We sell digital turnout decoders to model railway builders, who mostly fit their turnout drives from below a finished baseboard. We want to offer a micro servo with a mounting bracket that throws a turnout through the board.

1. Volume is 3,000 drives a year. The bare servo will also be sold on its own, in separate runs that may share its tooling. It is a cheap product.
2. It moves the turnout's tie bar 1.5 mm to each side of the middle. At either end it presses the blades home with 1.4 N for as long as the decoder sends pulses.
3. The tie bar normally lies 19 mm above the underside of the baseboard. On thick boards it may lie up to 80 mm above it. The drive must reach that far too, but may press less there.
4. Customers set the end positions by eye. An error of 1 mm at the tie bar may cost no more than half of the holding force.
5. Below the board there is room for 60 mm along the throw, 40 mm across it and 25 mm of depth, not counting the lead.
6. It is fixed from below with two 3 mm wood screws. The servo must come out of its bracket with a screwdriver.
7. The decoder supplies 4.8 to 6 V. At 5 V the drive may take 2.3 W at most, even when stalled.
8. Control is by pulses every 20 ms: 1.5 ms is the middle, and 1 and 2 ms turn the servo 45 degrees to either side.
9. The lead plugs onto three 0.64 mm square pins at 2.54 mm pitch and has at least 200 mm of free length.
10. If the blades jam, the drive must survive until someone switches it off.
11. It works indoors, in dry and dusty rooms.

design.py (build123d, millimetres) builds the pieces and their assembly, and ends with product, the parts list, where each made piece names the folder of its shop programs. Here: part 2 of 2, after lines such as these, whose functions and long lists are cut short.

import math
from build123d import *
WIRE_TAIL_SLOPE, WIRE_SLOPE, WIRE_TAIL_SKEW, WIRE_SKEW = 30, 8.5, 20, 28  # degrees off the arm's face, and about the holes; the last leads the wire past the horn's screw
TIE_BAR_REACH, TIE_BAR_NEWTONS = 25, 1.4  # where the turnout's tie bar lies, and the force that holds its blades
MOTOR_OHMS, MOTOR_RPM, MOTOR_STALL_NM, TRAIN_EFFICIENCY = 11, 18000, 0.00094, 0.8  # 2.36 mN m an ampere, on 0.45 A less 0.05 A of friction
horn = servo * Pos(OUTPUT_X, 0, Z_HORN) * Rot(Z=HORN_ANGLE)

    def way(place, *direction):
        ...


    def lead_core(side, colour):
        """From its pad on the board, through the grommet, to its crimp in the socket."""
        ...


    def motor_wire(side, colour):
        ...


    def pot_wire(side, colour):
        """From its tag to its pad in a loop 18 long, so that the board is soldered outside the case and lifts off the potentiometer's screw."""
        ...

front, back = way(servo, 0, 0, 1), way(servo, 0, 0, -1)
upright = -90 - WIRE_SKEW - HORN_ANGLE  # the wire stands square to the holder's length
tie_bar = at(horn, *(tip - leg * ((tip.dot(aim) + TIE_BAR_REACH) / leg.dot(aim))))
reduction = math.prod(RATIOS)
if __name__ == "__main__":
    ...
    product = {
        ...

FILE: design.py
        "drives": [{"joint": "output", "by": ["Motor can-1", "Motor rotor-1"], "rated": 0.05, "peak": round(MOTOR_STALL_NM * reduction * TRAIN_EFFICIENCY, 2),
                    "speed": int(6 * MOTOR_RPM / reduction), "brake": False}],
        "tools": [{"on": "Throw wire-1", "at": tie_bar, "payload_kg": round(TIE_BAR_NEWTONS / 9.81, 2)}],
        # Supply: 4.8 to 6 V from the turnout decoder on the red and black cores, 4 mA idle, 0.45 A at stall on 5 V; the drive has no fuse of its own.
        # The white core brings pulses at 50 Hz: 1.5 ms stands the wire upright, and 1 and 2 ms turn it 45 degrees, 40 or more short of the stops.
        # The decoder sets both end positions. In the last test U1 stores its own count of a 1.5 ms pulse and its readings at both stops, and it never aims past these.
        # The 3.3 V rail (regulator U2, 5 mA) feeds the controller U1 and the potentiometer. U1 is programmed at TP1
        # Motor: bridge Q1 to Q4 (1 A; U1 drives all four gates), two wires from J3. It brakes by shorting the motor before it reverses, and draws 0.52 A at most on 6 V.
        # After one second at stall U1 cuts the duty to a third (at 30 kHz, 0.4 W on 6 V), which still holds the rated torque on 6 V, and 0.036 N m on 4.8 V, where the tie bar asks 0.035.
        # Potentiometer: three wires to J2, its wiper to U1's converter.
        # There is no holding brake and no stop button: U1 lets the motor coast when the pulses cease, and its weak pull-up holds an open signal core high.
        "cables": [
            lead_core(1, "white"), lead_core(0, "red"), lead_core(-1, "black"),
            motor_wire(1, "red"), motor_wire(-1, "black"),
            pot_wire(-1, "red"), pot_wire(0, "yellow"), pot_wire(1, "black"),
        ],
        "order": [
            {"put": ["Middle case-1"]},
            {"group": "motor", "steps": [{"put": ["Motor can-1", "Motor end cap-1", "Motor rotor-1"]}, {"put": ["Motor pinion-1"], "from": front, "travel": 5}]},
            {"put": ["@motor"], "from": back, "travel": 20},
            {"put": ["Potentiometer-1", "Potentiometer shaft-1"], "from": back, "travel": 25},
            {"put": ["Potentiometer screw-1"], "from": back, "travel": 15},
            {"put": ["Centre pin-1"], "from": front, "travel": 12},
            {"put": ["First gear-1"], "from": front, "travel": 12},
            {"put": ["Second gear-1"], "from": front, "travel": 12},
            {"put": ["Third gear-1"], "from": front, "travel": 12},
            {"put": ["Output gear-1"], "from": front, "travel": 12},
            {"put": ["Top case-1"], "from": front, "travel": 16},
            {"put": ["Control board-1"], "from": back, "travel": 8},
            {"put": ["Grommet-1"], "from": back, "travel": 8},
            {"put": ["Socket housing-1", "Socket contact-1", "Socket contact-2", "Socket contact-3"], "from": [0, 0, 1], "travel": 15},
            {"put": ["Bottom cover-1"], "from": back, "travel": 10},
            {"put": [f"Case screw-{k}" for k in range(1, 5)], "from": back, "travel": 25},
            {"put": ["Side label-1"], "from": [0, 0, -1], "travel": 5},
            {"put": ["Inspection label-1"], "from": back, "travel": 5},
            {"put": ["Holder-1"], "from": [0, 0, -1], "travel": 16},
            {"put": ["Flange screw-1"], "from": front, "travel": 10},
            # The loose horn slides down both straight legs of the staple, and the wire is then bent over at both holes
            {"group": "lever", "steps": [{"put": ["Throw wire-1"]}, {"put": ["Horn-1"], "along": "Throw wire-1"}]},
            # With the servo at 1.5 ms, the horn goes on with the wire upright
            {"put": ["@lever"], "from": front, "travel": 8},
            {"put": ["Horn screw-1"], "from": front, "travel": 10},
        ],
        "show": [
            {"move": {"output": upright}, "seconds": 1.3},
            {"move": {"output": upright - 18}, "seconds": 0.7},
            {"move": {"output": upright + 18}, "seconds": 0.9},
            {"move": {"output": upright - 18}, "seconds": 0.9},
            {"move": {"output": upright + 18}, "seconds": 0.9},
            {"move": {"output": 0}, "seconds": 1.3},
        ],
        "stands": False,
        "mounted": ["Holder-1"],  # by two wood screws under the baseboard
        "spec": {"grams": 13.7, "volts": 5, "watts": 2.3,
                 "loads": [{"on": "Throw wire-1", "newtons": TIE_BAR_NEWTONS, "way": way(horn * Rot(Z=WIRE_SKEW), 0, 1, 0), "at": tie_bar}]},
    }
